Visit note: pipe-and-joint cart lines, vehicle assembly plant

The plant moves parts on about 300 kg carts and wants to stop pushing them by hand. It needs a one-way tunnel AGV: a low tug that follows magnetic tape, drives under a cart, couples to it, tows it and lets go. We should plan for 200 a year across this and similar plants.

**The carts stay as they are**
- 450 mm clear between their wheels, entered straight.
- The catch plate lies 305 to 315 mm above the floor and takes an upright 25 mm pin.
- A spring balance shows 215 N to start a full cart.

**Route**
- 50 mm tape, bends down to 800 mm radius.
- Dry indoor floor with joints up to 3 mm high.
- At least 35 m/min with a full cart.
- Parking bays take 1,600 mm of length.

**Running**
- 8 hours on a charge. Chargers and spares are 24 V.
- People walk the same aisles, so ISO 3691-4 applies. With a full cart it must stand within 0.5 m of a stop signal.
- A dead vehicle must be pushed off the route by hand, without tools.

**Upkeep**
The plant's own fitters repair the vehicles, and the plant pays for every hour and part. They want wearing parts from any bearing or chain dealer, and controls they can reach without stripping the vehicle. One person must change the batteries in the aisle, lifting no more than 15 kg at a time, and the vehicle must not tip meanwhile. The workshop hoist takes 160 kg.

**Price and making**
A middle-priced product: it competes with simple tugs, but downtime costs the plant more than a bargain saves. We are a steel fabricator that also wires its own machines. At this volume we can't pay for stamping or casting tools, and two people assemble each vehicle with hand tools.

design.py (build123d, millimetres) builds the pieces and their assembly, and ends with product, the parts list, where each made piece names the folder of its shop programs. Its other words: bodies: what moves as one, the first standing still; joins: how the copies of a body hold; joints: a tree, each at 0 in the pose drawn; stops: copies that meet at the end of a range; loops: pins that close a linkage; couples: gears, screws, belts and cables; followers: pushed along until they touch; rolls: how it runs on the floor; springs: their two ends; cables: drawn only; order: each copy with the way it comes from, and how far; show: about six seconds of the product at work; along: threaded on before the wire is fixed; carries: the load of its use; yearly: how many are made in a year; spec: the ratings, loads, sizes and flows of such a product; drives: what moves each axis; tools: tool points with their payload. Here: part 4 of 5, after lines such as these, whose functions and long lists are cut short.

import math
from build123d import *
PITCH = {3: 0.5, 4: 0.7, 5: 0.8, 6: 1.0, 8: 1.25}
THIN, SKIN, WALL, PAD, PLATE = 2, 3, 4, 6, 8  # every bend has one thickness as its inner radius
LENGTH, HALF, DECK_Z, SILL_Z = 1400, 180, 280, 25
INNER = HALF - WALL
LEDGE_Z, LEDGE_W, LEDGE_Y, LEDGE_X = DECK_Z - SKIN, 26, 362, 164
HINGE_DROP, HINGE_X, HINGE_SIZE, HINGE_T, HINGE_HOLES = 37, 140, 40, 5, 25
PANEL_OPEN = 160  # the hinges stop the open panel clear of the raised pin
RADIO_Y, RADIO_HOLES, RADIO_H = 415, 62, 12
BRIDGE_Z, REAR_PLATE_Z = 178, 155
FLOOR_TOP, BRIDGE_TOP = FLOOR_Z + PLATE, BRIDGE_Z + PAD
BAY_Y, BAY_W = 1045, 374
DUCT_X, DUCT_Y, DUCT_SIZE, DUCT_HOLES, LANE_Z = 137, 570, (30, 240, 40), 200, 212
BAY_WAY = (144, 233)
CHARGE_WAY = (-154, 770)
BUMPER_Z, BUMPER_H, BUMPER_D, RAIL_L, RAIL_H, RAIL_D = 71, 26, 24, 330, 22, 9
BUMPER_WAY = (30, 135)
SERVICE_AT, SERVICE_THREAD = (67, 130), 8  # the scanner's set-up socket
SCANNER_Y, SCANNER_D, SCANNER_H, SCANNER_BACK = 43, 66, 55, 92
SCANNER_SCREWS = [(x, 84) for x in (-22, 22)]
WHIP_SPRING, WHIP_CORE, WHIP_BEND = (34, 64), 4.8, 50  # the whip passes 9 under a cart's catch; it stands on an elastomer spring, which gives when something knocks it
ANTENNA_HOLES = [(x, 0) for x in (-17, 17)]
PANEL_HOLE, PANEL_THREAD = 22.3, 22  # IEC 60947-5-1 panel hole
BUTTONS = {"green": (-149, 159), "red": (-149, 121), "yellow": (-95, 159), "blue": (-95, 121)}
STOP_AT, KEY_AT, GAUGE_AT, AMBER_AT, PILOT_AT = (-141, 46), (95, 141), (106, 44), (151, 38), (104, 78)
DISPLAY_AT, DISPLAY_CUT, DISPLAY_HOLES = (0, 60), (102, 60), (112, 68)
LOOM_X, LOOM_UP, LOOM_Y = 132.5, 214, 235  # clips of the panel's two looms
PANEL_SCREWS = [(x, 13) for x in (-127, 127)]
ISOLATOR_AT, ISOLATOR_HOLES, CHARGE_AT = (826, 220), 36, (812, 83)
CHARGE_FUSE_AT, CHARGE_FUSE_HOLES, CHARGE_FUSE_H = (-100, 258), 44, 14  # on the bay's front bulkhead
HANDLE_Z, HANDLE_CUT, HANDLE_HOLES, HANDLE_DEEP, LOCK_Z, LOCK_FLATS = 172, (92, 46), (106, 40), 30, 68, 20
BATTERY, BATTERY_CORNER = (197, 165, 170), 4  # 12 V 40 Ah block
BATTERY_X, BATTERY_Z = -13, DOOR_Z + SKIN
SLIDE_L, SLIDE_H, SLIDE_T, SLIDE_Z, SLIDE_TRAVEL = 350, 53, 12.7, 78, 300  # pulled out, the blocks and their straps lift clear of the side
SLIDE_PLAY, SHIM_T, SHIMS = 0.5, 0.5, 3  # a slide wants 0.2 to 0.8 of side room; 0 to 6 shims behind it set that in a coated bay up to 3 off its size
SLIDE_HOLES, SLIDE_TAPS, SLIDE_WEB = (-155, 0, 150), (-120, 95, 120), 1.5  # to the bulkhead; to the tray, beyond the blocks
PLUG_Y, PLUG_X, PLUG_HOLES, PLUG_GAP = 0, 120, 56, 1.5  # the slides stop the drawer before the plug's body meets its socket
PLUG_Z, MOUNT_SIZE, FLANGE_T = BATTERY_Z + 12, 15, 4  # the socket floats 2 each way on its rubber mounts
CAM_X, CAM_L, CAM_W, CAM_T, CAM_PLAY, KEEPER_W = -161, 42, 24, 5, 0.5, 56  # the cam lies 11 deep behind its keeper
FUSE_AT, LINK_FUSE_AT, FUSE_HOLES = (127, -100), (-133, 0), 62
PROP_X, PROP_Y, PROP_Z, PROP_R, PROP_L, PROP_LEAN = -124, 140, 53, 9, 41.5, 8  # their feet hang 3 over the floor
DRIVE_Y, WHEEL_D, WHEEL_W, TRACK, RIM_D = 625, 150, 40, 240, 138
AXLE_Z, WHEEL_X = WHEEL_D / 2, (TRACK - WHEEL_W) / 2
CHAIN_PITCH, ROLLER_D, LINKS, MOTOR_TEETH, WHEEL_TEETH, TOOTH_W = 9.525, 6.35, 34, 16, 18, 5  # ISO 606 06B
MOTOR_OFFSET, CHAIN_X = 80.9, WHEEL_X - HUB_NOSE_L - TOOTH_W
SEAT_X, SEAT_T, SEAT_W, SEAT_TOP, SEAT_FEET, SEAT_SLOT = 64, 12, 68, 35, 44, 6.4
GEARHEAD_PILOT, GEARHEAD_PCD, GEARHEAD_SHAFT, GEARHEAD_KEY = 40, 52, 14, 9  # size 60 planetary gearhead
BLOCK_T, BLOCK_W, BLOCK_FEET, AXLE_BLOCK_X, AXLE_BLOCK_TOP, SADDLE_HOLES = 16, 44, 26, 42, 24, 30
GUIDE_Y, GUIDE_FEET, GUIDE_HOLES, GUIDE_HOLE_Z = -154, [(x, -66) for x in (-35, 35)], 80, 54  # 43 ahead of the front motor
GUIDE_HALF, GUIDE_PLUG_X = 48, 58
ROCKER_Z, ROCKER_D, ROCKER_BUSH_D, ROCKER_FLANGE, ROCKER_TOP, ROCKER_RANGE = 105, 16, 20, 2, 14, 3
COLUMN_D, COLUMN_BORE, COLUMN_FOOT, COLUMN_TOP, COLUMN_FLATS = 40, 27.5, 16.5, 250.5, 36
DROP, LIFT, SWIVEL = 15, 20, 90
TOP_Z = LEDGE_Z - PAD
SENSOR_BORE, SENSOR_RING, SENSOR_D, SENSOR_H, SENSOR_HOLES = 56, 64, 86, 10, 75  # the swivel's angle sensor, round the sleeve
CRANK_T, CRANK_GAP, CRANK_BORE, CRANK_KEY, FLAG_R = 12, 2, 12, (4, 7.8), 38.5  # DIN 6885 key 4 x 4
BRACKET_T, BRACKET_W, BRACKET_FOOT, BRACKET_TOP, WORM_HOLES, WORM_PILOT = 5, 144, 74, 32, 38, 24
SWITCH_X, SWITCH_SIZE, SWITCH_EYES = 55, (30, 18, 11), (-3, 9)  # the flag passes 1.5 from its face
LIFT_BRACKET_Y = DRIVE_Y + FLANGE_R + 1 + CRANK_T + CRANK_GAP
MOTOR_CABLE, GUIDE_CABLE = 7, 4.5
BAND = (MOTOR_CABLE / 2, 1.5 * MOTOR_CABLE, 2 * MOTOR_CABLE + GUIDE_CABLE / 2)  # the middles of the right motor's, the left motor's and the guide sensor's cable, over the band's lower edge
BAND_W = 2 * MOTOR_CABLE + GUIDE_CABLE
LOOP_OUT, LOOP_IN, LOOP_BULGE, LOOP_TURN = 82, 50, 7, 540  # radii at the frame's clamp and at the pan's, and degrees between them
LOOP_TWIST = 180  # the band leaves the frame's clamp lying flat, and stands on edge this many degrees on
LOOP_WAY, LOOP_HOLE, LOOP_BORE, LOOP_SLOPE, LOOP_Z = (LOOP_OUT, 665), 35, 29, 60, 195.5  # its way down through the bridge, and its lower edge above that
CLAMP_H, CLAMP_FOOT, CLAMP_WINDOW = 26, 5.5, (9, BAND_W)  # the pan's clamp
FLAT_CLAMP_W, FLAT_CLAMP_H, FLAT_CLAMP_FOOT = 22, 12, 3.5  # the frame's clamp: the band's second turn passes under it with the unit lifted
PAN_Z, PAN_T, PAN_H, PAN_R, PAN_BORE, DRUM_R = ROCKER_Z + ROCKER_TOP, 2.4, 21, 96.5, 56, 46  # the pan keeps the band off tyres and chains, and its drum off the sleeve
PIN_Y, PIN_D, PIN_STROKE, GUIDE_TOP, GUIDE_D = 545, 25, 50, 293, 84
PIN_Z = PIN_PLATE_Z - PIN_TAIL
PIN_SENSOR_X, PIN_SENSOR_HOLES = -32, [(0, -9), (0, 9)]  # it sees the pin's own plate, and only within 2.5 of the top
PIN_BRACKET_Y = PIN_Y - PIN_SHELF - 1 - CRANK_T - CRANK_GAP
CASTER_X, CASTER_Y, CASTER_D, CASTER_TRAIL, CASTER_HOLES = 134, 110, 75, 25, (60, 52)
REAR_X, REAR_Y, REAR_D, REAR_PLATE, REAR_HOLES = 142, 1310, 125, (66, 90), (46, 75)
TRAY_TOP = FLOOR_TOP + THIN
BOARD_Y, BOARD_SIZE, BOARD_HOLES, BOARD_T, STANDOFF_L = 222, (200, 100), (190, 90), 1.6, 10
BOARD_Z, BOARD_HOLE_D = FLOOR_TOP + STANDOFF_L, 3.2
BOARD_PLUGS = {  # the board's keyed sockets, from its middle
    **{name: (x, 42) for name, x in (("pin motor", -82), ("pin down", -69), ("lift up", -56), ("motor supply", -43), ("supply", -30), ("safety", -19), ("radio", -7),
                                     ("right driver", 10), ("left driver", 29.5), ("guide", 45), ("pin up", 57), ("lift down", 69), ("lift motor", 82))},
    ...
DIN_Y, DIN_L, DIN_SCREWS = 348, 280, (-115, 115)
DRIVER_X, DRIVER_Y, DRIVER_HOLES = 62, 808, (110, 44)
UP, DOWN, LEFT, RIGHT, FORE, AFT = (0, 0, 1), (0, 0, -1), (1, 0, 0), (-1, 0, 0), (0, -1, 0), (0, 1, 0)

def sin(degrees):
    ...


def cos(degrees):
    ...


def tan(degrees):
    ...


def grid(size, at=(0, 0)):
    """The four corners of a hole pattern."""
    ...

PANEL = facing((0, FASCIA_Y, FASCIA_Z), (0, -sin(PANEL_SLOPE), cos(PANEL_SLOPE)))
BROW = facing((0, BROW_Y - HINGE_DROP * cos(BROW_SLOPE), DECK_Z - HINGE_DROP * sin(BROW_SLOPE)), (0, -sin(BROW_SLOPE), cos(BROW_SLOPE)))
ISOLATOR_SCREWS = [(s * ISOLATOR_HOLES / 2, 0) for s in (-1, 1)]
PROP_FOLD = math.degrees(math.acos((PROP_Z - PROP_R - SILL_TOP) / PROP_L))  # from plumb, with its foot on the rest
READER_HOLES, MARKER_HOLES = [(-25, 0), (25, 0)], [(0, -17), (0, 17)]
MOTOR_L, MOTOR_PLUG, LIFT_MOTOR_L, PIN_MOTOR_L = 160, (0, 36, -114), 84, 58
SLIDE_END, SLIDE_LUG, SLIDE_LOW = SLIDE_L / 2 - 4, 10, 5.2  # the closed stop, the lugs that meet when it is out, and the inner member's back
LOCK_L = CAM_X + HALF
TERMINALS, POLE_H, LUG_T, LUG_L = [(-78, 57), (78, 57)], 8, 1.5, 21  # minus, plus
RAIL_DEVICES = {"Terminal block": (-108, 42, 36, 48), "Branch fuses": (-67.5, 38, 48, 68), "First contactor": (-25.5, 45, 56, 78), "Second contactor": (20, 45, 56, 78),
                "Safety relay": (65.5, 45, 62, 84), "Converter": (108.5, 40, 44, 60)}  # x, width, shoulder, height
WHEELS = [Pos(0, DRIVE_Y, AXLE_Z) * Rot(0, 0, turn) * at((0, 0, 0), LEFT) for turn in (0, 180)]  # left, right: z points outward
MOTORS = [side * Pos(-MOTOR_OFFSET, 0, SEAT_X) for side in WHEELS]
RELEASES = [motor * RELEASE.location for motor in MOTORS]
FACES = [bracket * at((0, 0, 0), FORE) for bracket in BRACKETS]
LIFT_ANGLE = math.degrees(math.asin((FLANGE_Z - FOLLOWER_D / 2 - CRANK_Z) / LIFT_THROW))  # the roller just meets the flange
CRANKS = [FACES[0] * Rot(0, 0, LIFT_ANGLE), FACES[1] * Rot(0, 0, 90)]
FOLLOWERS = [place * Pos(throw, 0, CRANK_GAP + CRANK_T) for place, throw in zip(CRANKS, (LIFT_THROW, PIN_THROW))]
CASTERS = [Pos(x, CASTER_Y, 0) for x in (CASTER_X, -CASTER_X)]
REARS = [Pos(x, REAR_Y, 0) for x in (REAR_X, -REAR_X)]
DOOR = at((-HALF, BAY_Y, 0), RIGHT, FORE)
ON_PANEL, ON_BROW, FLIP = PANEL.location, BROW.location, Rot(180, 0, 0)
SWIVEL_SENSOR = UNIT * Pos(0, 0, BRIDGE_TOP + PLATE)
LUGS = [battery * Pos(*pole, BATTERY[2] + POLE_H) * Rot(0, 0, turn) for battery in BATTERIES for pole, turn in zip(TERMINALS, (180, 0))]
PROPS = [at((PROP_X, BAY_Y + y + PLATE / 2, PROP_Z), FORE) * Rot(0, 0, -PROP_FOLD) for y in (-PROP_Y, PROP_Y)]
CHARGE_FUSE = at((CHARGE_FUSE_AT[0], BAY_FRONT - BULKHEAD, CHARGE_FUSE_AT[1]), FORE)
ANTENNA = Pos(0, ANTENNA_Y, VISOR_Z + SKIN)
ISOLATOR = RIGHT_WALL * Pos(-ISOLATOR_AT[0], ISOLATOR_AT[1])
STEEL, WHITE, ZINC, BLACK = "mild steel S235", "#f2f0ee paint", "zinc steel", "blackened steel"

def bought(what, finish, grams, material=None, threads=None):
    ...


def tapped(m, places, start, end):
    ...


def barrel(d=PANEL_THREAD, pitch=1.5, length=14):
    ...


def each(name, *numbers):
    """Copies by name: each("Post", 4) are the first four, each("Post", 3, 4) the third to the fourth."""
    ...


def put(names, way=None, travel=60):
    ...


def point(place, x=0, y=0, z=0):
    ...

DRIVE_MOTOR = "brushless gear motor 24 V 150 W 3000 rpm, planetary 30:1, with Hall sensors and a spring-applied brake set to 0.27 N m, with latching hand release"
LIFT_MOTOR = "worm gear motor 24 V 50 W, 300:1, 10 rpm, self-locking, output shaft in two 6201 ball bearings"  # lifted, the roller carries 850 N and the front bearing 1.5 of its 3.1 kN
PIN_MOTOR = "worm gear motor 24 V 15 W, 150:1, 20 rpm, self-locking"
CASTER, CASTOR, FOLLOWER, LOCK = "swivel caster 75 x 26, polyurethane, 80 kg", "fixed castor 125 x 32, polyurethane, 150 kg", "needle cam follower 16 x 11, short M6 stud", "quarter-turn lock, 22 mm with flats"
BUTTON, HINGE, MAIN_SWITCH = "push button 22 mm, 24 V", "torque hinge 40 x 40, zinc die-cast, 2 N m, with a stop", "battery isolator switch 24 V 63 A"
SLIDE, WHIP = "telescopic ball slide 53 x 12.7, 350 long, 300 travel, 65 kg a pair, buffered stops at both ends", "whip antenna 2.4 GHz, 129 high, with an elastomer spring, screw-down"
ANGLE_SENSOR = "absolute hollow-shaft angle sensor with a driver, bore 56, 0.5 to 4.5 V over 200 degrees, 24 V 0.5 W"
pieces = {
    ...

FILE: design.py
    "Drive motor shaft": bought(DRIVE_MOTOR, "steel", 70), "Brake lever": bought(DRIVE_MOTOR, "#c8202c paint", 25),
    "Wheel sprocket": bought("plate wheel 06B, 18 teeth, hardened, bore 28 with four holes", BLACK, 65, "steel C45"),
    "Motor sprocket": bought("sprocket 06B, 16 teeth, bore 14 with keyway, hardened", BLACK, 110, "steel C45", [{"male": False, "d": 5, "pitch": 0.8, "from": [-16, 0, TOOTH_W + 5], "to": [-GEARHEAD_KEY, 0, TOOTH_W + 5]}]),
    "Chain": bought("roller chain 06B-1, 34 links", "steel", 130, "steel C45"),
    "Lift motor": bought(LIFT_MOTOR, "grey paint", 1250, threads=tapped(5, grid((WORM_HOLES, WORM_HOLES)), 0, -10)),
    "Lift motor shaft": bought(LIFT_MOTOR, "steel", 45),
    "Pin motor": bought(PIN_MOTOR, "grey paint", 850, threads=tapped(5, grid((WORM_HOLES, WORM_HOLES)), 0, -10)),
    "Pin motor shaft": bought(PIN_MOTOR, "steel", 45),
    "Follower stud": bought(FOLLOWER, "steel", 8, "bearing steel 100Cr6", barrel(6, 1, CRANK_T - 1)),
    "Follower roller": bought(FOLLOWER, "steel", 12, "bearing steel 100Cr6"),
    "End switch": bought("inductive switch 24 V, 4 mm range", "#e07818 plastic", 20),
    "Pin sensor": bought("inductive proximity sensor 24 V, 4 mm range", "#e07818 plastic", 20, threads=tapped(3, PIN_SENSOR_HOLES, 0, -8)),
    "Swivel sensor": bought(ANGLE_SENSOR, "black plastic", 60), "Swivel rotor": bought(ANGLE_SENSOR, "aluminium", 30),
    "Caster plate": bought(CASTER, ZINC, 200), "Caster fork": bought(CASTER, ZINC, 230), "Caster wheel": bought(CASTER, "dark grey rubber", 130),
    "Rear fork": bought(CASTOR, ZINC, 380), "Rear wheel": bought(CASTOR, "dark grey rubber", 520),
    "Battery": bought("sealed lead-acid battery 12 V 40 Ah", "dark grey plastic", 12800, threads=tapped(6, TERMINALS, BATTERY[2] + POLE_H, BATTERY[2] + POLE_H - 10)),
    "Ring lug": bought("ring lug 6 mm2, M6", "tin", 4, "copper"), "Battery pad": bought("self-adhesive foam strip 25 x 6, 180 long", "black rubber", 4, "foam"),
    "Link fuse": bought("MIDI fuse 60 A in its holder", "black plastic", 50),
    "Pole boot": bought("insulating boot for a battery pole and its lug", "#c8202c rubber", 4, "rubber EPDM"),
    "Slide outer": bought(SLIDE, ZINC, 520), "Slide inner": bought(SLIDE, ZINC, 480, threads=tapped(5, [(x, 0) for x in SLIDE_TAPS], SLIDE_T, SLIDE_LOW)),
    "Socket mount": bought("rubber-metal mount 15 x 15, tapped M4 at both ends", "black rubber", 7, threads=tapped(4, [(0, 0)], 0, 6) + tapped(4, [(0, 0)], MOUNT_SIZE, MOUNT_SIZE - 6)),
    "Drawer plug": bought("blind-mate battery plug, 2 poles, 50 A", "grey plastic", 60), "Drawer socket": bought("blind-mate battery socket, 2 poles, 50 A", "grey plastic", 70),
    "Door handle": bought("recessed handle 118 x 62, 30 deep", "#55504c paint", 160, "stainless steel 304"),
    "Lock housing": bought(LOCK, "chrome", 35, threads=barrel()), "Lock plug": bought(LOCK, "chrome", 20, threads=tapped(5, [(0, 0)], -LOCK_L - CAM_T + 0.5, 15 - CAM_T - LOCK_L)),
    "Lock nut": bought("lock's nut M22 x 1.5", ZINC, 10, STEEL, [{"male": False, "d": PANEL_THREAD, "pitch": 1.5, "from": [0, 0, 0], "to": [0, 0, 5]}]),
    "Hinge leaf": bought(HINGE, "black paint", 28), "Hinge flap": bought(HINGE, "black paint", 22),
    "Start button": bought(BUTTON + ", green", "#1fa860 plastic", 25, threads=barrel()), "Halt button": bought(BUTTON + ", red", "#c8202c plastic", 25, threads=barrel()),
    "Reset button": bought(BUTTON + ", yellow", "#e0a828 plastic", 25, threads=barrel()), "Lift button": bought(BUTTON + ", blue", "#1c5c9c plastic", 25, threads=barrel()),
    "Emergency stop": bought("emergency stop switch 22 mm, mushroom 40, two break contacts 24 V", "#e8202c plastic", 55, threads=barrel()),
    "Stop legend": bought("legend ring for an emergency stop", "#f4d020 plastic", 2),
    "Key switch": bought("key switch 22 mm, 24 V", "aluminium", 80, threads=barrel()),
    "Battery gauge": bought("battery gauge 24 V 0.3 W", "black plastic", 35, threads=barrel()),
    "Fault lamp": bought("indicator lamp 22 mm, amber LED, 24 V 0.5 W", "#e0b070 plastic", 18, threads=barrel()),
    "Power lamp": bought("indicator lamp 12 mm, blue LED, 24 V 0.3 W", "#78a0d0 plastic", 8, threads=barrel(12, 1)),
    "Head lamp": bought("round lamp 54 mm, clear lens, LED, 24 V 2 W", "chrome", 45, threads=barrel()),
    "Charge socket": bought("charging socket 22 mm with cap and pilot contact, 24 V 10 A", "#e6dcc4 plastic", 25, threads=barrel()),
    "Panel nut": bought("panel nut M22 x 1.5", "black plastic", 3, threads=[{"male": False, "d": PANEL_THREAD, "pitch": 1.5, "from": [0, 0, 0], "to": [0, 0, 5]}]),
    "Display": bought("touch display 4.3 inch, RS-485, 24 V 3 W", "#303030 plastic", 220, threads=tapped(3, grid(DISPLAY_HOLES), 0, 5.5)),
    "Speaker": bought("music sounder 24 V 3 W", "#b8b0a8 plastic", 130),
    "Scanner": bought("obstacle scanner, 180 degrees, 3 m, four field sets, two fail-safe stop outputs, 24 V 5 W", "black plastic", 400, threads=tapped(4, [(x, y - SCANNER_Y) for x, y in SCANNER_SCREWS], 0, 10)),
    "Service socket": bought("panel socket M8, 4 poles, with its lead", "dark grey plastic", 10, threads=barrel(SERVICE_THREAD, 1)),
    "Antenna": bought(WHIP, "black plastic", 62, threads=tapped(3, ANTENNA_HOLES, 0, 8)), "Antenna whip": bought(WHIP, "black plastic", 8), "Antenna spring": bought(WHIP, "black rubber", 1.5, "rubber EPDM"),
    "Radio": bought("Wi-Fi serial module 24 V 2 W", "dark grey paint", 110, threads=tapped(4, grid((RADIO_HOLES, RADIO_HOLES)), 0, -8)),
    "Safety edge": bought("safety edge 26 x 24, 356 long, 8k2", "#1c1c22 rubber", 190, "rubber EPDM"),
    "Guide sensor": bought("magnetic guide sensor, 16 points, 0.5 to 4.5 V and 0 V off the tape, 24 V 1 W", "black plastic", 190),
    "RFID reader": bought("RFID reader RS-485, 24 V 2 W", "dark grey plastic", 140, threads=tapped(4, READER_HOLES, 0, -8)),
    "Marker sensor": bought("magnetic marker sensor 24 V 0.3 W", "#20408c plastic", 45, threads=tapped(4, MARKER_HOLES, 0, -8)),
    "Motor driver": bought("brushless motor driver 24 V, 10 A, 20 A peak, with two current limits and a brake switch on a supply of its own", "black paint", 300),
    "Main fuse": bought("MIDI fuse 40 A in its holder", "black plastic", 50), "Charge fuse": bought("blade fuse 15 A in its holder", "black plastic", 20),
    "Isolator": bought(MAIN_SWITCH, "black plastic", 120, threads=tapped(4, ISOLATOR_SCREWS, 0, -8)),
    "Isolator spindle": bought(MAIN_SWITCH, "steel", 10, threads=tapped(3, [(0, 0)], WALL + 7, WALL - 1)),
    "Isolator lever": bought("lever for an isolator, 6 mm square", "#8c2030 plastic", 10),
    "DIN rail": bought("DIN rail 35 x 7.5, 280 long", ZINC, 95, STEEL),
    "Terminal block": bought("distribution terminals 24 V 57 A, clip-on", "grey plastic", 110),
    "Branch fuses": bought("fuse terminals 15 A, 15 A, 5 A, 5 A, 2 A and 1 A, clip-on", "light grey plastic", 125),
    "Contactor": bought("contactor 32 A with a mirror contact, coil 24 V 3 W, clip-on", "light grey plastic", 380),
    "Safety relay": bought("safety relay 24 V 3 W, configurable, ten inputs with edge input and contactor feedback, three output groups of 6 A, each two contacts in series, clip-on", "#e8c820 plastic", 300),
    "Converter": bought("DC/DC converter 24 V to 24 V, 60 W, clip-on", "dark grey plastic", 200),
    "Wiring duct": bought("slotted wiring duct 30 x 40, 240 long", "grey plastic", 60, "PVC"),
    "Cable saddle": bought("cable tie saddle", "black plastic", 4, "PA6"), "Loom clip": bought("self-adhesive cable clip, 30 wide", "white plastic", 3, "PA6"),
    "Flat clamp": bought("flat strain relief clamp for three cables side by side, screw-down", "black plastic", 4, "PA6"),
    "Loop clamp": bought("strain relief clamp for three stacked cables, screw-down", "black plastic", 6, "PA6"), "Loop grommet": bought("grommet 35 x 6", "black rubber", 5, "rubber EPDM"),
    "End clamp": bought("end clamp for a DIN rail", "grey plastic", 9), "Bumper grommet": bought("grommet 9 x 11", "black rubber", 1, "rubber EPDM"),
    "Wall grommet": bought("grommet 40 x 6", "black rubber", 6, "rubber EPDM"), "Bridge grommet": bought("grommet 25 x 6", "black rubber", 5, "rubber EPDM"),
    "Floor grommet": bought("grommet 25 x 8", "black rubber", 6, "rubber EPDM"), "Plate grommet": bought("grommet 25 x 2", "black rubber", 4, "rubber EPDM"),
}

CROSS_MEMBERS = ["Nose floor-1", "Front bulkhead-1", "Drive bridge-1", "Bay bulkhead-1", "Battery floor-1", "Bay bulkhead-2", "Rear plate-1", "Tail plate-1", "Fascia-1"]
ON_RAIL = ["End clamp-1", "Terminal block-1", "Branch fuses-1", *each("Contactor", 2), "Safety relay-1", "Converter-1", "End clamp-2"]
ON_THE_PANEL = [f"{name}-1" for name in ("Start button", "Halt button", "Reset button", "Lift button", "Emergency stop", "Key switch", "Battery gauge", "Fault lamp", "Power lamp")]
PANEL_OUT, BROW_OUT = tuple(PANEL.z_dir), tuple(BROW.z_dir)
PANEL_IN, BROW_IN = tuple(-PANEL.z_dir), tuple(-BROW.z_dir)
SIDES = (("left", 1, LEFT, RIGHT), ("right", 2, RIGHT, LEFT))  # name, number, outward, inward
ENDS = (("front", 1, AFT), ("rear", 2, FORE))  # of the drawer: name, number, inward
CRANK_UNITS = (("Lift", 1, FORE, AFT), ("Pin", 2, AFT, FORE))  # name, number, toward the crank, toward the motor

bodies = {
    "frame": ["Right side-1"],
    "column": ["Column-1", "Rocker pin-1", "Lift flange-1", "Column nut-1", "Thrust bearing-1"],
    "swivel sensor": ["Swivel rotor-1", "Drive pin-1"],
    "drive unit": ["Drive plate-1", "Axle-1", "Sensor bracket-1", "Guide sensor-1", "Cable saddle-1", "Loop pan-1", "Loop clamp-1", *each("Plate screw", 9, 10), *each("Block screw", 8), *each("Motor screw", 8),
                   *[c for name in ("Bearing inner ring", "Block dowel", "Seat bolt", "Seat washer", "Guard screw", "Pan screw") for c in each(name, 4)],
                   *[c for name in ("Axle block", "Axle set screw", "Bearing spacer", "Axle circlip", "Block circlip", "Motor seat", "Drive motor", "Chain", "Chain guard", "Saddle screw", "Clinch nut", "Sensor screw", "Rocker block", "Rocker bush",
                                  "Clamp screw", "Clamp nut") for c in each(name, 2)]],
    **{f"{side} wheel": [f"Wheel hub-{k}", f"Tyre-{k}", f"Hub circlip-{k}", f"Wheel sprocket-{k}", *each("Bearing outer ring", 2 * k - 1, 2 * k), *each("Sprocket screw", 4 * k - 3, 4 * k)] for side, k, *_ in SIDES},
    **{f"{side} motor": [f"Drive motor shaft-{k}", f"Motor sprocket-{k}", f"Sprocket set screw-{k}"] for side, k, *_ in SIDES},
    **{f"{side} brake release": [f"Brake lever-{k}"] for side, k, *_ in SIDES},
    **{f"{side} caster": [f"Caster fork-{k}"] for side, k, *_ in SIDES},
    **{f"{side} caster wheel": [f"Caster wheel-{k}"] for side, k, *_ in SIDES},
    **{f"{side} rear wheel": [f"Rear wheel-{k}"] for side, k, *_ in SIDES},
    **{f"{name.lower()} crank": [f"{name} motor shaft-1", f"{name} crank-1", f"Crank set screw-{k}", f"Follower stud-{k}"] for name, k, *_ in CRANK_UNITS},
    **{f"{name.lower()} roller": [f"Follower roller-{k}"] for name, k, *_ in CRANK_UNITS},
    "tow pin": ["Tow pin-1", "Pin plate-1", "Pin circlip-1"],
    "drawer": ["Battery tray-1", "Battery door-1", "Door handle-1", "Lock housing-1", "Lock nut-1", "Drawer plug-1", "Main fuse-1", "Link fuse-1", *each("Tray stud", 10), *each("Tray nut", 10), *each("Tray screw", 6),
               *[c for name in ("Handle screw", "Handle nut", "Ring lug", "Pole screw", "Pole boot") for c in each(name, 4)],
               *[c for name in ("Slide inner", "Battery", "Battery strap", "Battery pad", "Left battery stop", "Right battery stop", "Prop lug", "Prop washer", "Prop screw") for c in each(name, 2)]],
    **{f"{end} prop": [f"Prop-{k}"] for end, k, _ in ENDS},
    "whip": ["Antenna whip-1"],
    "lock": ["Lock plug-1", "Lock cam-1", "Cam screw-1"],
    "isolator": ["Isolator spindle-1", "Isolator lever-1", "Lever screw-1"],
    "panel": ["Control panel-1", *ON_THE_PANEL, "Stop legend-1", "Lamp nut-1", "Display-1", "Speaker-1", *each("Panel nut", 8), *each("Hinge flap", 2), *each("Loom clip", 2),
              *[c for name in ("Display screw", "Speaker stud", "Speaker nut", "Hinge screw", "Hinge nut") for c in each(name, 4)]],
    **{f"panel screw {k}": [f"Panel screw-{k}"] for k in (1, 2)},
}

joins = [
    # MIG fillet welds, stitched, made in a jig
    *[[side, member, "weld"] for side in ("Right side-1", "Left side-1") for member in CROSS_MEMBERS],
    *[[a, b, "weld"] for a, b in zip(CROSS_MEMBERS[:7], CROSS_MEMBERS[1:8])],
    *[["Caster wall-1", other, "weld"] for other in ("Right side-1", "Left side-1", "Nose floor-1")], ["Lock keeper-1", "Battery floor-1", "weld"],
    ["Fascia-1", "Nose floor-1", "weld"], ["Visor-1", "Fascia-1", "weld"], ["Lip tab-1", "Right side-1", "weld"], ["Lip tab-2", "Left side-1", "weld"], ["Battery door-1", "Battery tray-1", "weld"],
    *[[c, "Battery floor-1", "weld"] for c in each("Prop rest", 2)], *[[c, "Battery tray-1", "weld"] for c in each("Prop lug", 2)],
    # Studs, nuts and standoffs are self-clinching: the sheet flows into their undercuts, which aren't drawn
    *[[c, "Control panel-1", "press"] for c in each("Speaker stud", 4)], *[[c, "Battery tray-1", "press"] for c in each("Tray stud", 10)],
    *[[c, "Control panel-1", "press"] for c in each("Hinge nut", 4)], *[[c, "Hood-1", "press"] for c in each("Hinge nut", 5, 8)], *[[c, "Fascia-1", "press"] for c in each("Fascia nut", 2)], *[[c, "Deck-1", "press"] for c in each("Hatch nut", 4)],
    *[[c, "Battery door-1", "press"] for c in each("Handle nut", 4)], *[[c, "Electrical plate-1", "press"] for c in each("Rail nut", 2)],
    *[[f"Battery pad-{k}", f"Battery strap-{k}", "glue"] for k in (1, 2)], *[[f"Loom clip-{k}", "Control panel-1" if k < 3 else "Electrical plate-1", "glue"] for k in (1, 2, 3, 4)],
    *[[c, "Electrical plate-1", "press"] for c in each("Standoff", 6)], *[[c, "Sensor bracket-1", "press"] for c in each("Clinch nut", 2)],
    *[[c, "DIN rail-1", "clamp"] for c in ON_RAIL],  # only the end clamps squeeze the rail; the devices between them latch on it
    *[[f"Tyre-{k}", f"Wheel hub-{k}", "overmould"] for k in (1, 2)],
    *[[f"Bearing outer ring-{k}", f"Wheel hub-{(k + 1) // 2}", "press"] for k in (1, 2, 3, 4)],
    *[[f"Rocker bush-{k}", f"Rocker block-{k}", "press"] for k in (1, 2)], *[[c, "Sleeve-1", "press"] for c in each("Sleeve bush", 2)],
    *[[f"Hub circlip-{k}", f"Wheel hub-{k}", "snap"] for k in (1, 2)], *[[c, "Axle-1", "snap"] for c in each("Axle circlip", 2)], ["Pin circlip-1", "Tow pin-1", "snap"],
    *[[c, "Axle-1", "snap"] for c in each("Block circlip", 2)], *[[c, "Drive plate-1", "press"] for c in each("Block dowel", 4)], ["Column wiper-1", "Sleeve-1", "press"],
    *[[f"Pole boot-{k}", f"Battery-{(k + 1) // 2}", "press"] for k in (1, 2, 3, 4)], ["Drive pin-1", "Swivel rotor-1", "glue"],
    ["Rocker pin-1", "Column-1", "press"], ["Spring rod-1", "Drive bridge-1", "press"], ["Pin bearing-1", "Pin guide-1", "press"], ["Guide ring-1", "Pin guide-1", "snap"],
    *[["Antenna spring-1", end, "press"] for end in ("Antenna-1", "Antenna whip-1")],
    ["Safety edge-1", "Bumper rail-1", "snap"], *[[f"Swivel buffer-{k}", f"Post-{k}", "press"] for k in (1, 2)],
]


def hinge_joint(name, on, moves, origin, axis, **more):
    return {"name": name, "type": "hinge", "on": on, "moves": moves, "at": list(origin), "axis": list(axis), **more}


UNSCREWED = 12 * 360

joints = [
    {"name": "column", "type": "turn-slide", "on": "frame", "moves": "column", "at": [0, DRIVE_Y, BRIDGE_TOP], "axis": list(UP), "range": {"slide": [-DROP, TOP_Z - COLUMN_TOP], "turn": [-SWIVEL, SWIVEL]}},
    hinge_joint("swivel sensor", "frame", "swivel sensor", point(SWIVEL_SENSOR, z=SENSOR_H / 2), UP),
    hinge_joint("rocker", "column", "drive unit", (0, DRIVE_Y, ROCKER_Z), AFT, range=[-ROCKER_RANGE, ROCKER_RANGE], after={"lift crank": 98}),  # it rocks at any height; on a level floor only when lifted
    *[hinge_joint(f"{side} wheel", "drive unit", f"{side} wheel", point(WHEELS[k - 1], z=TRACK / 2), LEFT) for side, k, *_ in SIDES],
    *[hinge_joint(f"{side} motor", "drive unit", f"{side} motor", point(MOTORS[k - 1]), LEFT) for side, k, *_ in SIDES],
    *[hinge_joint(f"{side} brake release", "drive unit", f"{side} brake release", point(RELEASES[k - 1]), DOWN, range=[0, 90], holds_by=[f"Brake lever-{k}", f"Drive motor-{k}"]) for side, k, *_ in SIDES],
    *[hinge_joint(f"{side} caster", "frame", f"{side} caster", point(CASTERS[k - 1], z=90), UP) for side, k, *_ in SIDES],
    *[hinge_joint(f"{side} caster wheel", f"{side} caster", f"{side} caster wheel", point(CASTERS[k - 1], 0, CASTER_TRAIL, CASTER_D / 2), LEFT) for side, k, *_ in SIDES],
    *[hinge_joint(f"{side} rear wheel", "frame", f"{side} rear wheel", point(REARS[k - 1], z=REAR_D / 2), LEFT) for side, k, *_ in SIDES],
    hinge_joint("lift crank", "frame", "lift crank", point(FACES[0]), FORE, range=[round(-90 - LIFT_ANGLE, 1), round(90 - LIFT_ANGLE, 1)]),
    hinge_joint("pin crank", "frame", "pin crank", point(FACES[1]), AFT, range=[0, 180]),
    *[hinge_joint(f"{name.lower()} roller", f"{name.lower()} crank", f"{name.lower()} roller", point(FOLLOWERS[k - 1], z=6), way) for name, k, way, _ in CRANK_UNITS],
    {"name": "tow pin", "type": "slide", "on": "frame", "moves": "tow pin", "at": [0, PIN_Y, LEDGE_Z], "axis": list(UP), "range": [BRIDGE_TOP - PIN_Z, 0]},
    {"name": "drawer", "type": "slide", "on": "frame", "moves": "drawer", "at": [0, BAY_Y, SLIDE_Z], "axis": list(RIGHT), "range": [0, SLIDE_TRAVEL], "after": {"lock": 90}},
    *[hinge_joint(f"{end} prop", "drawer", f"{end} prop", point(PROPS[k - 1], z=PLATE / 2), FORE, range=[0, round(PROP_FOLD + PROP_LEAN, 1)]) for end, k, _ in ENDS],
    hinge_joint("whip", "frame", "whip", point(ANTENNA, z=sum(WHIP_SPRING) / 2), RIGHT, range=[-WHIP_BEND, WHIP_BEND], flexes="Antenna spring-1"),
    hinge_joint("lock", "drawer", "lock", point(DOOR, 0, LOCK_Z), RIGHT, range=[0, 90], holds_by=["Lock plug-1", "Lock housing-1"]),
    hinge_joint("isolator", "frame", "isolator", point(ISOLATOR), LEFT, range=[0, 90], holds_by=["Isolator spindle-1", "Isolator-1"]),
    *[{"name": f"panel screw {k}", "type": "screw", "on": "frame", "moves": f"panel screw {k}", "at": point(ON_PANEL, *place), "axis": list(PANEL_OUT), "pitch": PITCH[4], "range": [0, UNSCREWED], "comes_out": True}
      for k, place in enumerate(PANEL_SCREWS, 1)],
    hinge_joint("panel", "frame", "panel", point(ON_BROW, z=HINGE_T), RIGHT, range=[0, PANEL_OPEN], holds_by=["Hinge flap-1", "Hinge leaf-1"], after={"panel screw 1": UNSCREWED, "panel screw 2": UNSCREWED}),
]

stops = [
    {"joint": "column.slide", "at": -DROP, "between": ["Lift flange-1", "Sleeve-1"]}, {"joint": "column.slide", "at": TOP_Z - COLUMN_TOP, "between": ["Column-1", "Top plate-1"]},
    {"joint": "column.turn", "at": -SWIVEL, "between": ["Lift flange-1", "Swivel buffer-1"]}, {"joint": "column.turn", "at": SWIVEL, "between": ["Lift flange-1", "Swivel buffer-2"]},
    *[{"joint": "rocker", "at": angle, "between": ["Axle-1", "Column-1"]} for angle in (-ROCKER_RANGE, ROCKER_RANGE)],
    {"joint": "tow pin", "at": 0, "between": ["Pin plate-1", "Pin guide-1"]}, {"joint": "tow pin", "at": BRIDGE_TOP - PIN_Z, "between": ["Tow pin-1", "Drive bridge-1"]},
    *[{"joint": "drawer", "at": out, "between": ["Slide inner-1", "Slide outer-1"]} for out in (0, SLIDE_TRAVEL)],
    *[{"joint": f"{end} prop", "at": round(PROP_FOLD + PROP_LEAN, 1), "between": [f"Prop-{k}", "Battery tray-1"]} for end, k, _ in ENDS],
    {"joint": "panel", "at": 0, "between": ["Control panel-1", "Fascia-1"]}, {"joint": "panel", "at": PANEL_OPEN, "between": ["Hinge flap-1", "Hinge leaf-1"]},
]


def wheel_group(side, k, out, inward):
    a, b = 2 * k - 1, 2 * k
    return {"group": f"{side} wheel", "steps": [
        put(f"Wheel hub-{k}"), put(f"Tyre-{k}", out),  # the tyre is moulded on
        put([f"Bearing inner ring-{a}", f"Bearing outer ring-{a}"], out), put(f"Bearing spacer-{k}", out),
        put([f"Bearing inner ring-{b}", f"Bearing outer ring-{b}"], out), put(f"Hub circlip-{k}", out), put(f"Wheel sprocket-{k}", inward), put(each("Sprocket screw", 4 * k - 3, 4 * k), inward)]}


def motor_group(side, k, out, inward):
    return {"group": f"{side} motor", "steps": [
        put([f"Drive motor-{k}", f"Drive motor shaft-{k}", f"Brake lever-{k}"]), put(f"Motor seat-{k}", out), put(each("Motor screw", 4 * k - 3, 4 * k), out),
        put(f"Motor sprocket-{k}", out), put(f"Sprocket set screw-{k}", FORE if k == 1 else AFT)]}


def crank_group(name, k, out, back):
    return {"group": f"{name.lower()} unit", "steps": [
        put(f"Motor bracket-{k}"), put([f"{name} motor-1", f"{name} motor shaft-1"], back), put(each("Worm screw", 4 * k - 3, 4 * k), out), put(f"{name} crank-1", out),
        put(f"Crank set screw-{k}", point(Rot(CRANKS[k - 1].orientation), -1), 12), put([f"Follower stud-{k}", f"Follower roller-{k}"], out),
        put(each("End switch", 2 * k - 1, 2 * k), out), put(each("Switch screw", 4 * k - 3, 4 * k), out)]}


order = [
    {"group": "fascia", "steps": [put("Fascia-1"), put(each("Fascia nut", 2), PANEL_IN, 20)]},
    put("Right side-1"), *[put(member, LEFT, 400) for member in [*CROSS_MEMBERS[:-1], "Caster wall-1", "@fascia"]], put("Left side-1", LEFT),
    put("Visor-1", FORE), put([*each("Lip tab", 2), "Lock keeper-1", *each("Prop rest", 2)], UP),

    put(["Caster plate-1", "Caster fork-1", "Caster wheel-1"], DOWN, 110), put(["Caster plate-2", "Caster fork-2", "Caster wheel-2"], DOWN, 110),
    put(["Rear fork-1", "Rear wheel-1"], DOWN, 160), put(["Rear fork-2", "Rear wheel-2"], DOWN, 160), put(each("Castor screw", 16), DOWN, 160),
    put(each("Wall grommet", 3), FORE, 20), put(["Bridge grommet-1", "Loop grommet-1", "Floor grommet-1"], UP, 20),
    *[put(each("Slide shim", 2 * k + 1, 2 * k + 2), UP) for k in range(SHIMS)],
    *[step for _, k, way in ENDS for step in (put([f"Slide outer-{k}", f"Slide inner-{k}"], way, 30), put(each("Slide screw", 3 * k - 2, 3 * k), way, 30))],
    {"group": "socket", "steps": [put("Drawer socket-1"), put(each("Socket mount", 2), LEFT), put(each("Socket screw", 2), RIGHT)]},

    put("@socket", RIGHT, 30), put(each("Mount screw", 2), LEFT, 30),
    {"group": "readers", "steps": [put("Reader bracket-1"), put(["RFID reader-1", *each("Marker sensor", 2)], DOWN), put(each("Reader screw", 6), UP)]},
    put("@readers", DOWN, 100), put(each("Plate screw", 5, 8), DOWN, 100),

    put("Spring rod-1", UP, 110), put(each("Post", 4), UP, 110), put(each("Post screw", 4), DOWN, 170), put(each("Swivel buffer", 2), UP, 110),
    {"group": "sleeve", "steps": [put("Sleeve-1"), put("Sleeve bush-1", DOWN), put("Sleeve bush-2", UP), put("Column wiper-1", DOWN)]},
    put("@sleeve", UP, 140), put(each("Sleeve screw", 4), DOWN, 170), put("Flat clamp-1", DOWN, 170), put(each("Flat clamp screw", 2), DOWN, 170),
    {"group": "swivel sensor", "steps": [put(["Swivel sensor-1", "Swivel rotor-1"]), put("Drive pin-1", UP)]},
    put("@swivel sensor", UP, 110), put(each("Swivel sensor screw", 2), UP, 110),

    *[wheel_group(*side) for side in SIDES], *[motor_group(*side) for side in SIDES],
    *[{"group": f"rocker block {k}", "steps": [put(f"Rocker block-{k}"), put(f"Rocker bush-{k}", way)]} for k, way in ((1, AFT), (2, FORE))],
    {"group": "column", "steps": [put("Column-1"), put("Rocker pin-1", FORE, 80), put("@rocker block 1", FORE), put("@rocker block 2", AFT)]},
    {"group": "guide sensor", "steps": [put("Sensor bracket-1"), put(each("Clinch nut", 2), AFT), put("Guide sensor-1", FORE), put(each("Sensor screw", 2), FORE)]},
    {"group": "axle", "steps": [put("Axle-1"), *[put(f"{name}-{k}", out, 110) for name in ("Axle block", "Block circlip") for _, k, out, _ in SIDES]]},
    {"group": "loop pan", "steps": [put("Loop pan-1"), put("Loop clamp-1", UP), put(each("Clamp screw", 2), UP), put(each("Clamp nut", 2), DOWN)]},
    {"group": "drive unit", "steps": [
        put("Drive plate-1"), put(each("Block dowel", 4), UP), put("@axle", UP), put(each("Block screw", 4), DOWN), put(each("Axle set screw", 2), UP),
        *[step for side, k, out, _ in SIDES for step in (put(f"@{side} wheel", out, 80), put(f"Axle circlip-{k}", out), put(f"@{side} motor", UP, 130))],
        put(each("Seat washer", 4), DOWN), put(each("Seat bolt", 4), DOWN), {"put": each("Chain", 2), "in_place": "opened"},
        put(each("Chain guard", 2), UP, 130), put(each("Guard screw", 4), UP), put("Cable saddle-1", UP), put(each("Saddle screw", 2), UP),
        put("@guide sensor", FORE), put(each("Plate screw", 9, 10), DOWN), put("@column", UP, 130), put(each("Block screw", 5, 8), DOWN), put("@loop pan", UP, 150), put(each("Pan screw", 4), UP)]},
    put("@drive unit", DOWN, 260), put("Lift flange-1", UP), put("Column nut-1", UP), put("Thrust bearing-1", UP, 170), put("Lift spring-1", UP, 170),

    {"group": "tow pin", "steps": [put("Tow pin-1"), put("Pin plate-1", DOWN), put("Pin circlip-1", DOWN)]},
    put("Pin spring-1", UP, 110), put("@tow pin", UP, 110),
    *[crank_group(*unit) for unit in CRANK_UNITS],
    {"put": ["@lift unit"], "path": [[0, 16, 0], [0, 0, 110]]}, put("@pin unit", UP, 110), put(each("Bracket screw", 6), UP, 110),
    {"group": "top plate", "steps": [put("Top plate-1"), put(["Spring pilot-1", "Pin sensor-1"], DOWN), put(["Post screw-5", *each("Pin sensor screw", 2)], UP)]},
    put("@top plate", UP, 110), put(each("Draw screw", 4), UP),
    {"group": "pin guide", "steps": [put("Pin guide-1"), put("Pin bearing-1", DOWN), put("Guide ring-1", DOWN)]},
    put("@pin guide", UP, 110), put(each("Guide screw", 4), UP),

    put("Charge socket-1", RIGHT), put("Panel nut-11", LEFT, 30), {"put": ["Isolator-1", "Isolator spindle-1"], "path": [[45, 0, 0], [0, 0, 100]]},
    put(each("Isolator screw", 2), RIGHT), put("Isolator lever-1", RIGHT), put("Lever screw-1", RIGHT),
    put(each("Motor driver", 2), UP, 110), put(each("Wiring duct", 2), UP, 110), put(each("Bridge screw", 8), UP, 110), put(each("Duct screw", 4), UP, 110),
    put("Charge fuse-1", FORE, 30), put(each("Fuse screw", 2), FORE, 30),
    {"group": "electrical plate", "steps": [
        put("Electrical plate-1"), put([*each("Standoff", 6), *each("Rail nut", 2)], DOWN), put(["Plate grommet-1", *each("Loom clip", 3, 4)], UP), put("DIN rail-1", UP), put(each("Rail screw", 2), UP),
        *[put(device, LEFT, 300) for device in ON_RAIL],
        put("Controller board-1", UP), put(each("Board screw", 6), UP)]},
    {"put": ["@electrical plate"], "path": [[0, 0, 10], [0, -45, 0], [0, 0, 180]]}, put(each("Plate screw", 4), UP, 180),

    put(["Antenna-1", "Antenna spring-1", "Antenna whip-1"], UP), put(each("Antenna screw", 2), DOWN),
    put("Scanner-1", FORE, 100), put(each("Scanner screw", 2), DOWN, 100), put(each("Head lamp", 2), FORE, 80), put(each("Panel nut", 9, 10), AFT, 30),
    put("Service socket-1", FORE, 80), put("Service nut-1", AFT, 30),
    {"group": "bumper", "steps": [put("Bumper lip-1"), put("Bumper rail-1", FORE), put("Bumper bar-1", DOWN, 90), put(each("Bumper screw", 3), FORE), put("Bumper grommet-1", AFT), put("Safety edge-1", FORE, 30)]},
    put("@bumper", FORE, 90), put(each("Lip screw", 4), UP),
    {"group": "hood", "steps": [put("Hood-1"), put(each("Hinge nut", 5, 8), BROW_IN), put("Radio-1", DOWN), put(each("Radio screw", 4), UP)]},
    put("@hood", UP), put(each("Hood screw", 4), UP),
    {"group": "panel", "steps": [
        put("Control panel-1"), put(each("Hinge nut", 4), BROW_IN), put(each("Speaker stud", 4), PANEL_OUT), put(each("Loom clip", 2), PANEL_IN),
        put("Speaker-1", PANEL_IN), put(each("Speaker nut", 4), PANEL_IN), put(["Display-1", "Stop legend-1"], PANEL_OUT), put(each("Display screw", 4), PANEL_IN),
        put(ON_THE_PANEL, PANEL_OUT), put([*each("Panel nut", 8), "Lamp nut-1"], PANEL_IN), *[put([f"Hinge leaf-{k}", f"Hinge flap-{k}"], BROW_OUT) for k in (1, 2)], put(each("Hinge screw", 4), BROW_OUT)]},
    {"put": ["@panel"], "path": [list(BROW.z_dir * 5), list(PANEL.z_dir * 120)]}, put(each("Hinge screw", 5, 8), BROW_OUT), put(each("Panel screw", 2), PANEL_OUT),

    {"group": "drawer", "steps": [
        put("Battery tray-1"), put("Battery door-1", RIGHT), put(each("Prop lug", 2), UP), put(each("Prop washer", 2), UP), put(each("Prop", 2), UP, 210), *[put(f"Prop screw-{k}", way) for _, k, way in ENDS],
        put(each("Tray stud", 10), DOWN), put(each("Handle nut", 4), LEFT), put("Door handle-1", RIGHT), put(each("Handle screw", 4), RIGHT),
        put(["Lock housing-1", "Lock plug-1"], RIGHT), put("Lock nut-1", LEFT), put(["Drawer plug-1", "Main fuse-1"], UP), put(each("Tray nut", 5, 8), UP)]},
    *[{"group": f"strap {k}", "steps": [put(f"Battery strap-{k}"), put(f"Battery pad-{k}", DOWN, 190)]} for k in (1, 2)],
    put("@drawer", RIGHT, 350), put(each("Tray screw", 3), AFT, 30), put(each("Tray screw", 4, 6), FORE, 30),
    {"put": ["Lock cam-1"], "path": [[5, 0, 0], [0, 0, 50], [30, 0, 0], [0, 0, 220]]}, put("Cam screw-1", LEFT), put("Link fuse-1", UP, 250), put(each("Tray nut", 9, 10), UP, 250),
    put(each("Battery", 2), UP, 250), put([*each("Left battery stop", 2), *each("Right battery stop", 2)], UP, 250), put("@strap 1", UP, 250), put("@strap 2", UP, 250), put(each("Tray nut", 4), UP, 250),
    put(each("Ring lug", 4), UP), put(each("Pole screw", 4), UP), put(each("Pole boot", 4), UP),
    {"group": "deck", "steps": [put("Deck-1"), put(each("Hatch nut", 4), DOWN), put("Deck hatch-1", UP), put(each("Hatch screw", 4), UP)]},
    put("@deck", UP, 80), put(each("Deck screw", 10), UP),
]

RED, BLUE, GREY, DARK = "red rubber", "blue rubber", "grey rubber", "black rubber"


def station(body, spot, way):
    return [body, [round(v, 2) for v in spot], [round(v, 3) for v in way]]


def lead(d, finish, corners, body="frame", then=None, beyond=0, bend=None):
    """A cable along straight runs, bent at each corner; from corner beyond on it rides on the body then."""
    run = [Vector(*c) for c in corners]
    ways = [(b - a).normalized() for a, b in zip(run, run[1:])]
    rides = [then if then and k >= beyond else body for k in range(len(run))]
    through = [station(rides[0], run[0], ways[0])]
    for k, (corner, a, b) in enumerate(zip(run[1:], ways, ways[1:]), 1):
        reach = 3.2 * (bend or d) * tan(a.get_angle(b) / 2)
        through += [station(rides[k - 1], corner - a * reach, a), station(rides[k], corner + b * reach, b)]
    return {"d": d, "finish": finish, "through": [*through, station(rides[-1], run[-1], ways[-1])]}


def lane(side, across, up, *ys):
    """Places in one of the nine lanes of a duct and its grommet; across counts outward."""
    return [(side * (DUCT_X + 8 * across), y, LANE_Z + 8 * up) for y in ys]


def plug(name, high):
    """Straight down into one of the board's sockets."""
    x, y = BOARD_PLUGS[name]
    return [(x, BOARD_Y + y, high), (x, BOARD_Y + y, BOARD_Z + BOARD_T)]


def terminal(device, dx, dy, high):
    """Straight down into a shoulder of a device on the rail."""
    x, _, shoulder, _ = RAIL_DEVICES[device]
    return [(x + dx, DIN_Y + dy, high), (x + dx, DIN_Y + dy, TRAY_TOP + shoulder)]


def under_panel(place, depth, tail):
    return [point(ON_PANEL, *place, -depth), point(ON_PANEL, *place, -depth - tail)]


def loom(d, finish, place, depth, side, k, end):
    """From a device along the panel to its clip, round a loop behind the hinge that gives 110 of slack, and on to its end."""
    x = side * (LOOM_X + 5 * k - 12.5)
    on_panel = [*under_panel(place, depth, 14), point(ON_PANEL, x, 180, -50), point(ON_PANEL, x, 196, -9), point(ON_PANEL, x, 232, -9)]
    return lead(d, finish, [*on_panel, (x, 332, 248), (x, 370, 254), (x, 370, 227), (x, 322, 224), *end(x)], "panel", "frame", len(on_panel) + 1)


def to_board(name, high):
    """Down through the clip on the electrical plate and into a socket."""
    return lambda x: [(x, LOOM_Y + 24, TRAY_TOP + 7), (x, LOOM_Y - 24, TRAY_TOP + 7), (x, BOARD_Y + BOARD_PLUGS[name][1] + 6, high), *plug(name, high)]


def to_relay(dy, high):
    return lambda x: [(x, 288, high), *terminal("Safety relay", -17, dy, high)]


def link(d, finish, first, dx1, second, dx2, dy, high):
    return lead(d, finish, terminal(first, dx1, dy, high)[::-1] + terminal(second, dx2, dy, high))


def eased(share):
    return (1 - cos(180 * share)) / 2


def round_column(body, radius, angle, z, share):
    """A station on a curve round the column; its radius, angle and height are functions of the share of its way."""
    here, on = [Vector(radius(t) * cos(angle(t)), DRIVE_Y + radius(t) * sin(angle(t)), z(t)) for t in (share, share + 1e-4)]
    return station(body, here, (on - here).normalized())


def to_unit(d, finish, k, start, dive, low, end):
    """Cable k of the band: down through the bridge into the frame's clamp, round the column into the pan's, down through the slot between the angles of dive, and on to its end."""
    high, hung, held = LOOP_Z + BAND[k], BRIDGE_Z - FLAT_CLAMP_FOOT - MOTOR_CABLE / 2, PAN_Z + PAN_T + CLAMP_FOOT + BAND[k]
    aside = BAND[k] - BAND_W / 2
    slope = [(LOOP_OUT + aside, LOOP_WAY[1] + (z - BRIDGE_Z - PAD / 2) / tan(LOOP_SLOPE), z) for z in (high, hung)]
    above = lead(d, finish, [*start(high), *slope, (LOOP_OUT + aside, DRIVE_Y - 9, hung)], bend=MOTOR_CABLE)
    twist = lambda t: 90 * eased(min(t * LOOP_TURN / LOOP_TWIST, 1))
    spiral = (lambda t: LOOP_OUT + (LOOP_IN - LOOP_OUT) * eased(t) + LOOP_BULGE * eased(2 * t) + aside * cos(twist(t)), lambda t: -LOOP_TURN * t,
              lambda t: hung + (held - aside - hung) * eased(min(2 * t, 1)) + aside * sin(twist(t)))
    loop = [round_column("frame" if n < 6 else "drive unit", *spiral, n / 12) for n in range(1, 13) if n != 6]
    slot = [round_column("drive unit", lambda t: LOOP_IN, lambda t: dive[0] + (dive[1] - dive[0]) * t, lambda t: held + (low - held) * eased(t), n / 2) for n in range(3)]
    return {**above, "through": [*above["through"], *loop, *slot, *end]}


def under_pan(d, corners):
    return lead(d, DARK, [(x, DRIVE_Y + y, z) for x, y, z in corners], "drive unit")["through"]


DRIVER_FACE, SADDLE_X, SADDLE_FLOOR = DRIVER_Y - 38, AXLE_BLOCK_X + BLOCK_T / 2, AXLE_Z + AXLE_BLOCK_TOP + 6
MOTOR_PLUG_X, MOTOR_PLUG_Z = -SEAT_X - MOTOR_PLUG[2] - 9, AXLE_Z + MOTOR_PLUG[1]
LEFT_LOW, GUIDE_CABLE_LOW = [SADDLE_FLOOR + z - MOTOR_CABLE for z in BAND[1:]]
LINK_MINUS, PACK_PLUS, PACK_MINUS, LINK_PLUS = [point(lug, LUG_L, 0, 2) for lug in LUGS]
CHARGE_IN, CHARGE_OUT = [point(CHARGE_FUSE, x, 0, CHARGE_FUSE_H) for x in (9, -9)]
FUSE_IN, FUSE_OUT = [(FUSE_AT[0], BAY_Y + FUSE_AT[1] + s * 15) for s in (-1, 1)]
CONTACT_Z = BATTERY_Z + 24
LIFT_SWITCH_Y, PIN_SWITCH_Y, SWITCH_END = LIFT_BRACKET_Y - 5.5, PIN_BRACKET_Y + 5.5, SWITCH_X + SWITCH_SIZE[0] / 2

# Rails
#   Battery, 24 V, 40 A: two 12 V 40 Ah blocks in series through two flexible leads and the 60 A link fuse, which any short across the pack must pass; main fuse 40 A, drawer plug, isolator, terminal block.
#   Charger, 24 V, 10 A: charge socket, charge fuse 15 A, the isolator's battery terminal. It charges with the isolator off, and then feeds nothing else; its minus joins the terminal block.
#   Drives, 24 V, 2 x 15 A (8 A rated each): for each motor driver a branch fuse, a pole of the first contactor and a pole of the second, in series.
#   Brakes, 24 V, 2 x 0.4 A: branch fuse 2 A, the safety relay's second output group, the drivers' brake supply. It has no path to the drives' bus, so a coasting motor can't hold its brake off.
#   Actuators, 24 V, 5 A (lift 3 A or pin 1 A at work, never both): branch fuse 5 A, the safety relay's third group of 6 A, the board's "motor supply".
#     A blocked lift takes 7.7 A and blows the fuse; a blocked pin motor takes 3 A and trips its own 1.1 A resettable fuse on the board. Before that, the controller stops a crank that misses its end switch by 1 s.
#   Logic, 24 V, 2.5 A: branch fuse 5 A, converter, then the safety relay and the board's "supply"; the board makes 5 V, 0.5 A from it.
#   Battery volts: branch fuse 1 A, the board's "battery", which feeds the gauge and an analogue input. At 23 V the controller warns, and at 22 V it parks.
# Loads
#   Each drive motor with its Hall sensors, brake and release switch: its driver, by a 7 mm hybrid drag-chain cable through the loop. Drivers: "left driver", "right driver".
#   Lift and pin motors: two reversing relays each, at "lift motor" and "pin motor". End switches on the cranks: "lift up", "lift down", "pin up", "pin down". The pin's own sensor: "pin out".
#   Guide sensor: analogue input "guide", pulled down so that a broken core reads as off the tape, through the loop. Marker sensors: 24 V inputs. RFID reader, display and radio: RS-485.
#   Swivel sensor: analogue input "swivel", pulled down likewise. By it the controller straightens the unit after a lift, chooses the scanner's bend field,
#     sets the drivers' lower current limit beyond 30 degrees of steer, and stops at 80, before the lug meets a buffer.
#   Scanner: at "scanner" its supply, its slow and stop signals, and two lines that choose its field (wide, narrow under a cart, left or right bend); its two stop outputs go to the safety relay.
#   Buttons and key switch: 24 V inputs. Lamps, fault lamp and sounder: the board's transistors.
# Stopping
#   Emergency stop, safety edge, scanner and the charge socket's pilot contact each open the safety relay's first and second group: both contactors drop, and both brake coils lose their supply.
#   Neither the controller nor a driver has a part in it. The brakes bite within 0.1 s, and with the cart the vehicle stands in 0.37 m. A welded contactor shows by its mirror contact and bars the restart.
#   Only the emergency stop also opens the third group, so after any other stop the pin can still be lowered and the drive unit lifted. Without power, the two brake levers free the wheels.
#   A cleared scanner field restarts by itself; the others need the reset button's second contact. The board reads the relay at "safety".
cables = [
    # In the drawer
    lead(6, RED, [PACK_PLUS, (FUSE_IN[0], *PACK_PLUS[1:]), (*FUSE_IN, PACK_PLUS[2]), (*FUSE_IN, CONTACT_Z)], "drawer"),
    lead(6, RED, [(*FUSE_OUT, CONTACT_Z), (*FUSE_OUT, 110), (PLUG_X, BAY_Y - 8, 110), (PLUG_X, BAY_Y - 8, CONTACT_Z)], "drawer"),
    lead(6, DARK, [PACK_MINUS, (PLUG_X, *PACK_MINUS[1:]), (PLUG_X, BAY_Y + 8, 150), (PLUG_X, BAY_Y + 8, CONTACT_Z)], "drawer"),
    *[lead(6, RED, [pole, (LINK_FUSE_AT[0], *pole[1:]), (LINK_FUSE_AT[0], BAY_Y + y, 130), (LINK_FUSE_AT[0], BAY_Y + y, CONTACT_Z)], "drawer") for pole, y in ((LINK_MINUS, -15), (LINK_PLUS, 15))],
    # Power, along the right wall
    lead(6, RED, [(BAY_WAY[0], BAY_Y - 8, CONTACT_Z), (BAY_WAY[0], BAY_Y - 8, 229), (BAY_WAY[0], ISOLATOR_AT[0], 229), (36 - INNER, ISOLATOR_AT[0], 229)]),
    lead(6, RED, [(-146, ISOLATOR_AT[0] - 24, 204), (-146, 790, 204), *lane(-1, -1, -1, 750, DIN_Y + 36), *terminal("Terminal block", -12, 36, 160)]),
    lead(6, DARK, [(BAY_WAY[0], BAY_Y + 8, CONTACT_Z), (BAY_WAY[0], BAY_Y + 8, 240), (BAY_WAY[0], 832, 240), (-130, 832, 240), (-130, 790, 240), *lane(-1, 0, -1, 730, DIN_Y + 28), *terminal("Terminal block", -2, 28, 160)]),
    lead(4, RED, [(22 - HALF, CHARGE_AT[0], CHARGE_AT[1] + 4), (-140, CHARGE_AT[0], CHARGE_AT[1] + 4), (-140, CHARGE_AT[0], 119), (CHARGE_WAY[0] - 2, CHARGE_WAY[1] + 4, 145),
                  (CHARGE_WAY[0] - 2, CHARGE_WAY[1] + 4, CHARGE_IN[2]), (CHARGE_IN[0], 790, CHARGE_IN[2]), CHARGE_IN]),
    lead(4, RED, [CHARGE_OUT, (CHARGE_OUT[0], ISOLATOR_AT[0] - 8, CHARGE_OUT[2]), (CHARGE_OUT[0], ISOLATOR_AT[0] - 8, 229), (36 - INNER, ISOLATOR_AT[0] - 8, 229)]),
    *[lead(d, finish, [(22 - HALF, CHARGE_AT[0] + dy, CHARGE_AT[1] - 3), (-132, CHARGE_AT[0] + dy, CHARGE_AT[1] - 3), (-132, CHARGE_AT[0] + dy, 110), (CHARGE_WAY[0] + dy, CHARGE_WAY[1] - 2, 136),
                       (CHARGE_WAY[0] + dy, CHARGE_WAY[1] - 2, 240), (-146 + dy, 730, 240), *end])
      for d, finish, dy, end in ((4, DARK, 3, [*lane(-1, -1, 0, 670, DIN_Y + 36), *terminal("Terminal block", 12, 36, 212)]),
                                 (3, "yellow rubber", -3, [*lane(-1, 0.4, 1.2, 670, DIN_Y + 38), (0, DIN_Y + 42, 232), *terminal("Safety relay", -10, 34, 232)]))],
    lead(6, DARK, [(-103, DRIVER_FACE, 200), (-103, 755, 200), *lane(-1, -1, 1, 712, DIN_Y + 36), *terminal("Second contactor", -14, 37, 220)]),
    lead(6, DARK, [(25, DRIVER_FACE, 205), (25, 746, 214), (-110, 746, 232), (-DUCT_X, 700, 232), *lane(-1, 0, 0, 640, DIN_Y + 30), *terminal("Second contactor", 8, 30, 212)]),
    link(5, RED, "Terminal block", -8, "Branch fuses", -13, -28, 178), link(3, RED, "Branch fuses", -2, "Converter", -16, -26, 223),
    link(3, RED, "Branch fuses", 5, "Safety relay", 17, -26, 201), link(4, RED, "Branch fuses", 13, "Safety relay", 10, -26, 197),
    *[link(4, RED, first, dx, second, -dx, dy, high) for first, second, dy in (("Branch fuses", "First contactor", 33), ("First contactor", "Second contactor", -26)) for dx, high in ((8, 183), (0, 190))],
    link(5, DARK, "Terminal block", 12, "Second contactor", -16, -34, 194), link(3, DARK, "Terminal block", -14, "Converter", 9, -29, 219),
    link(3, BLUE, "First contactor", 14, "Safety relay", 3, 25, 191), link(3, BLUE, "Second contactor", 16, "Safety relay", -4, 25, 186),  # coil and mirror contact of each
    link(3, BLUE, "Safety relay", 10, "Converter", -5, 29, 188),
    lead(3, RED, [(93, DRIVER_FACE, 193), (93, 752, 193), (DUCT_X + 8, 735, 193), *lane(1, 1, -1, 700, 396), (DUCT_X - 2, DIN_Y + 36, 184), *terminal("Safety relay", 17, 36, 184)]),  # the brakes' supply
    lead(3, RED, [(18, DRIVER_FACE, 192), (18, 757, 192), (-18, 757, 192), (-18, DRIVER_FACE, 192)]),
    lead(4, DARK, terminal("Safety relay", 9, -36, 202)[::-1] + plug("motor supply", 195)),
    lead(3, RED, terminal("Branch fuses", 14, -37, 173)[::-1] + [(0, 205, 155), *plug("battery", 138)]),
    lead(3, BLUE, terminal("Converter", -1, -36, 174)[::-1] + plug("supply", 161)),
    # The stop circuit
    loom(4, "yellow rubber", STOP_AT, 43, -1, 0, to_relay(-30, 202)), loom(3, "yellow rubber", (BUTTONS["yellow"][0] - 5, BUTTONS["yellow"][1]), 34, -1, 1, to_relay(-36, 205)),
    lead(4, "yellow rubber", [(BUMPER_WAY[0], -4.6, BUMPER_Z), (*BUMPER_WAY, BUMPER_Z), (*BUMPER_WAY, 142), (36, 285, 147), *terminal("Safety relay", -3, -30, 221)]),
    lead(4, "yellow rubber", [(8, SCANNER_BACK, 156), (36, 268, 156), *terminal("Safety relay", 3, -36, 208)]),
    lead(3, GREY, terminal("Safety relay", -10, -37, 189)[::-1] + plug("safety", 148)),
    # To the drive unit. Swivelled to either stop, the band has 630 or 450 degrees to lie in: wound tight on the drum it needs 637, and the pan has room for 682.
    to_unit(MOTOR_CABLE, DARK, 0, lambda z: [(-LOOP_OUT, DRIVER_FACE, z), (-LOOP_OUT, DRIVER_FACE - 22.5, z), (LOOP_OUT, DRIVER_FACE - 22.5, z)], (158, 100), MOTOR_PLUG_Z,
            under_pan(MOTOR_CABLE, [(x, y, MOTOR_PLUG_Z) for x, y in ((-4, 50), (4, 51.5), (28, 74), (MOTOR_PLUG_X, 74))])),
    to_unit(MOTOR_CABLE, DARK, 1, lambda z: [(LOOP_OUT, DRIVER_FACE, z)], (150, 40), LEFT_LOW,
            under_pan(MOTOR_CABLE, [(SADDLE_X, 0, LEFT_LOW), (SADDLE_X, -28, LEFT_LOW), (-20, -MOTOR_OFFSET, MOTOR_PLUG_Z), (-MOTOR_PLUG_X, -MOTOR_OFFSET, MOTOR_PLUG_Z)])),
    to_unit(GUIDE_CABLE, GREY, 2, lambda z: [*plug("guide", 213)[::-1], *lane(1, 0, -1, 342, 719), (LOOP_OUT + MOTOR_CABLE, 719, z)], (150, 40), GUIDE_CABLE_LOW,
            under_pan(GUIDE_CABLE, [(SADDLE_X, 0, GUIDE_CABLE_LOW), (SADDLE_X, -70, GUIDE_CABLE_LOW), *[(GUIDE_PLUG_X, GUIDE_Y + y, z) for y, z in ((26, GUIDE_CABLE_LOW), (26, GUIDE_HOLE_Z), (10, GUIDE_HOLE_Z))]])),
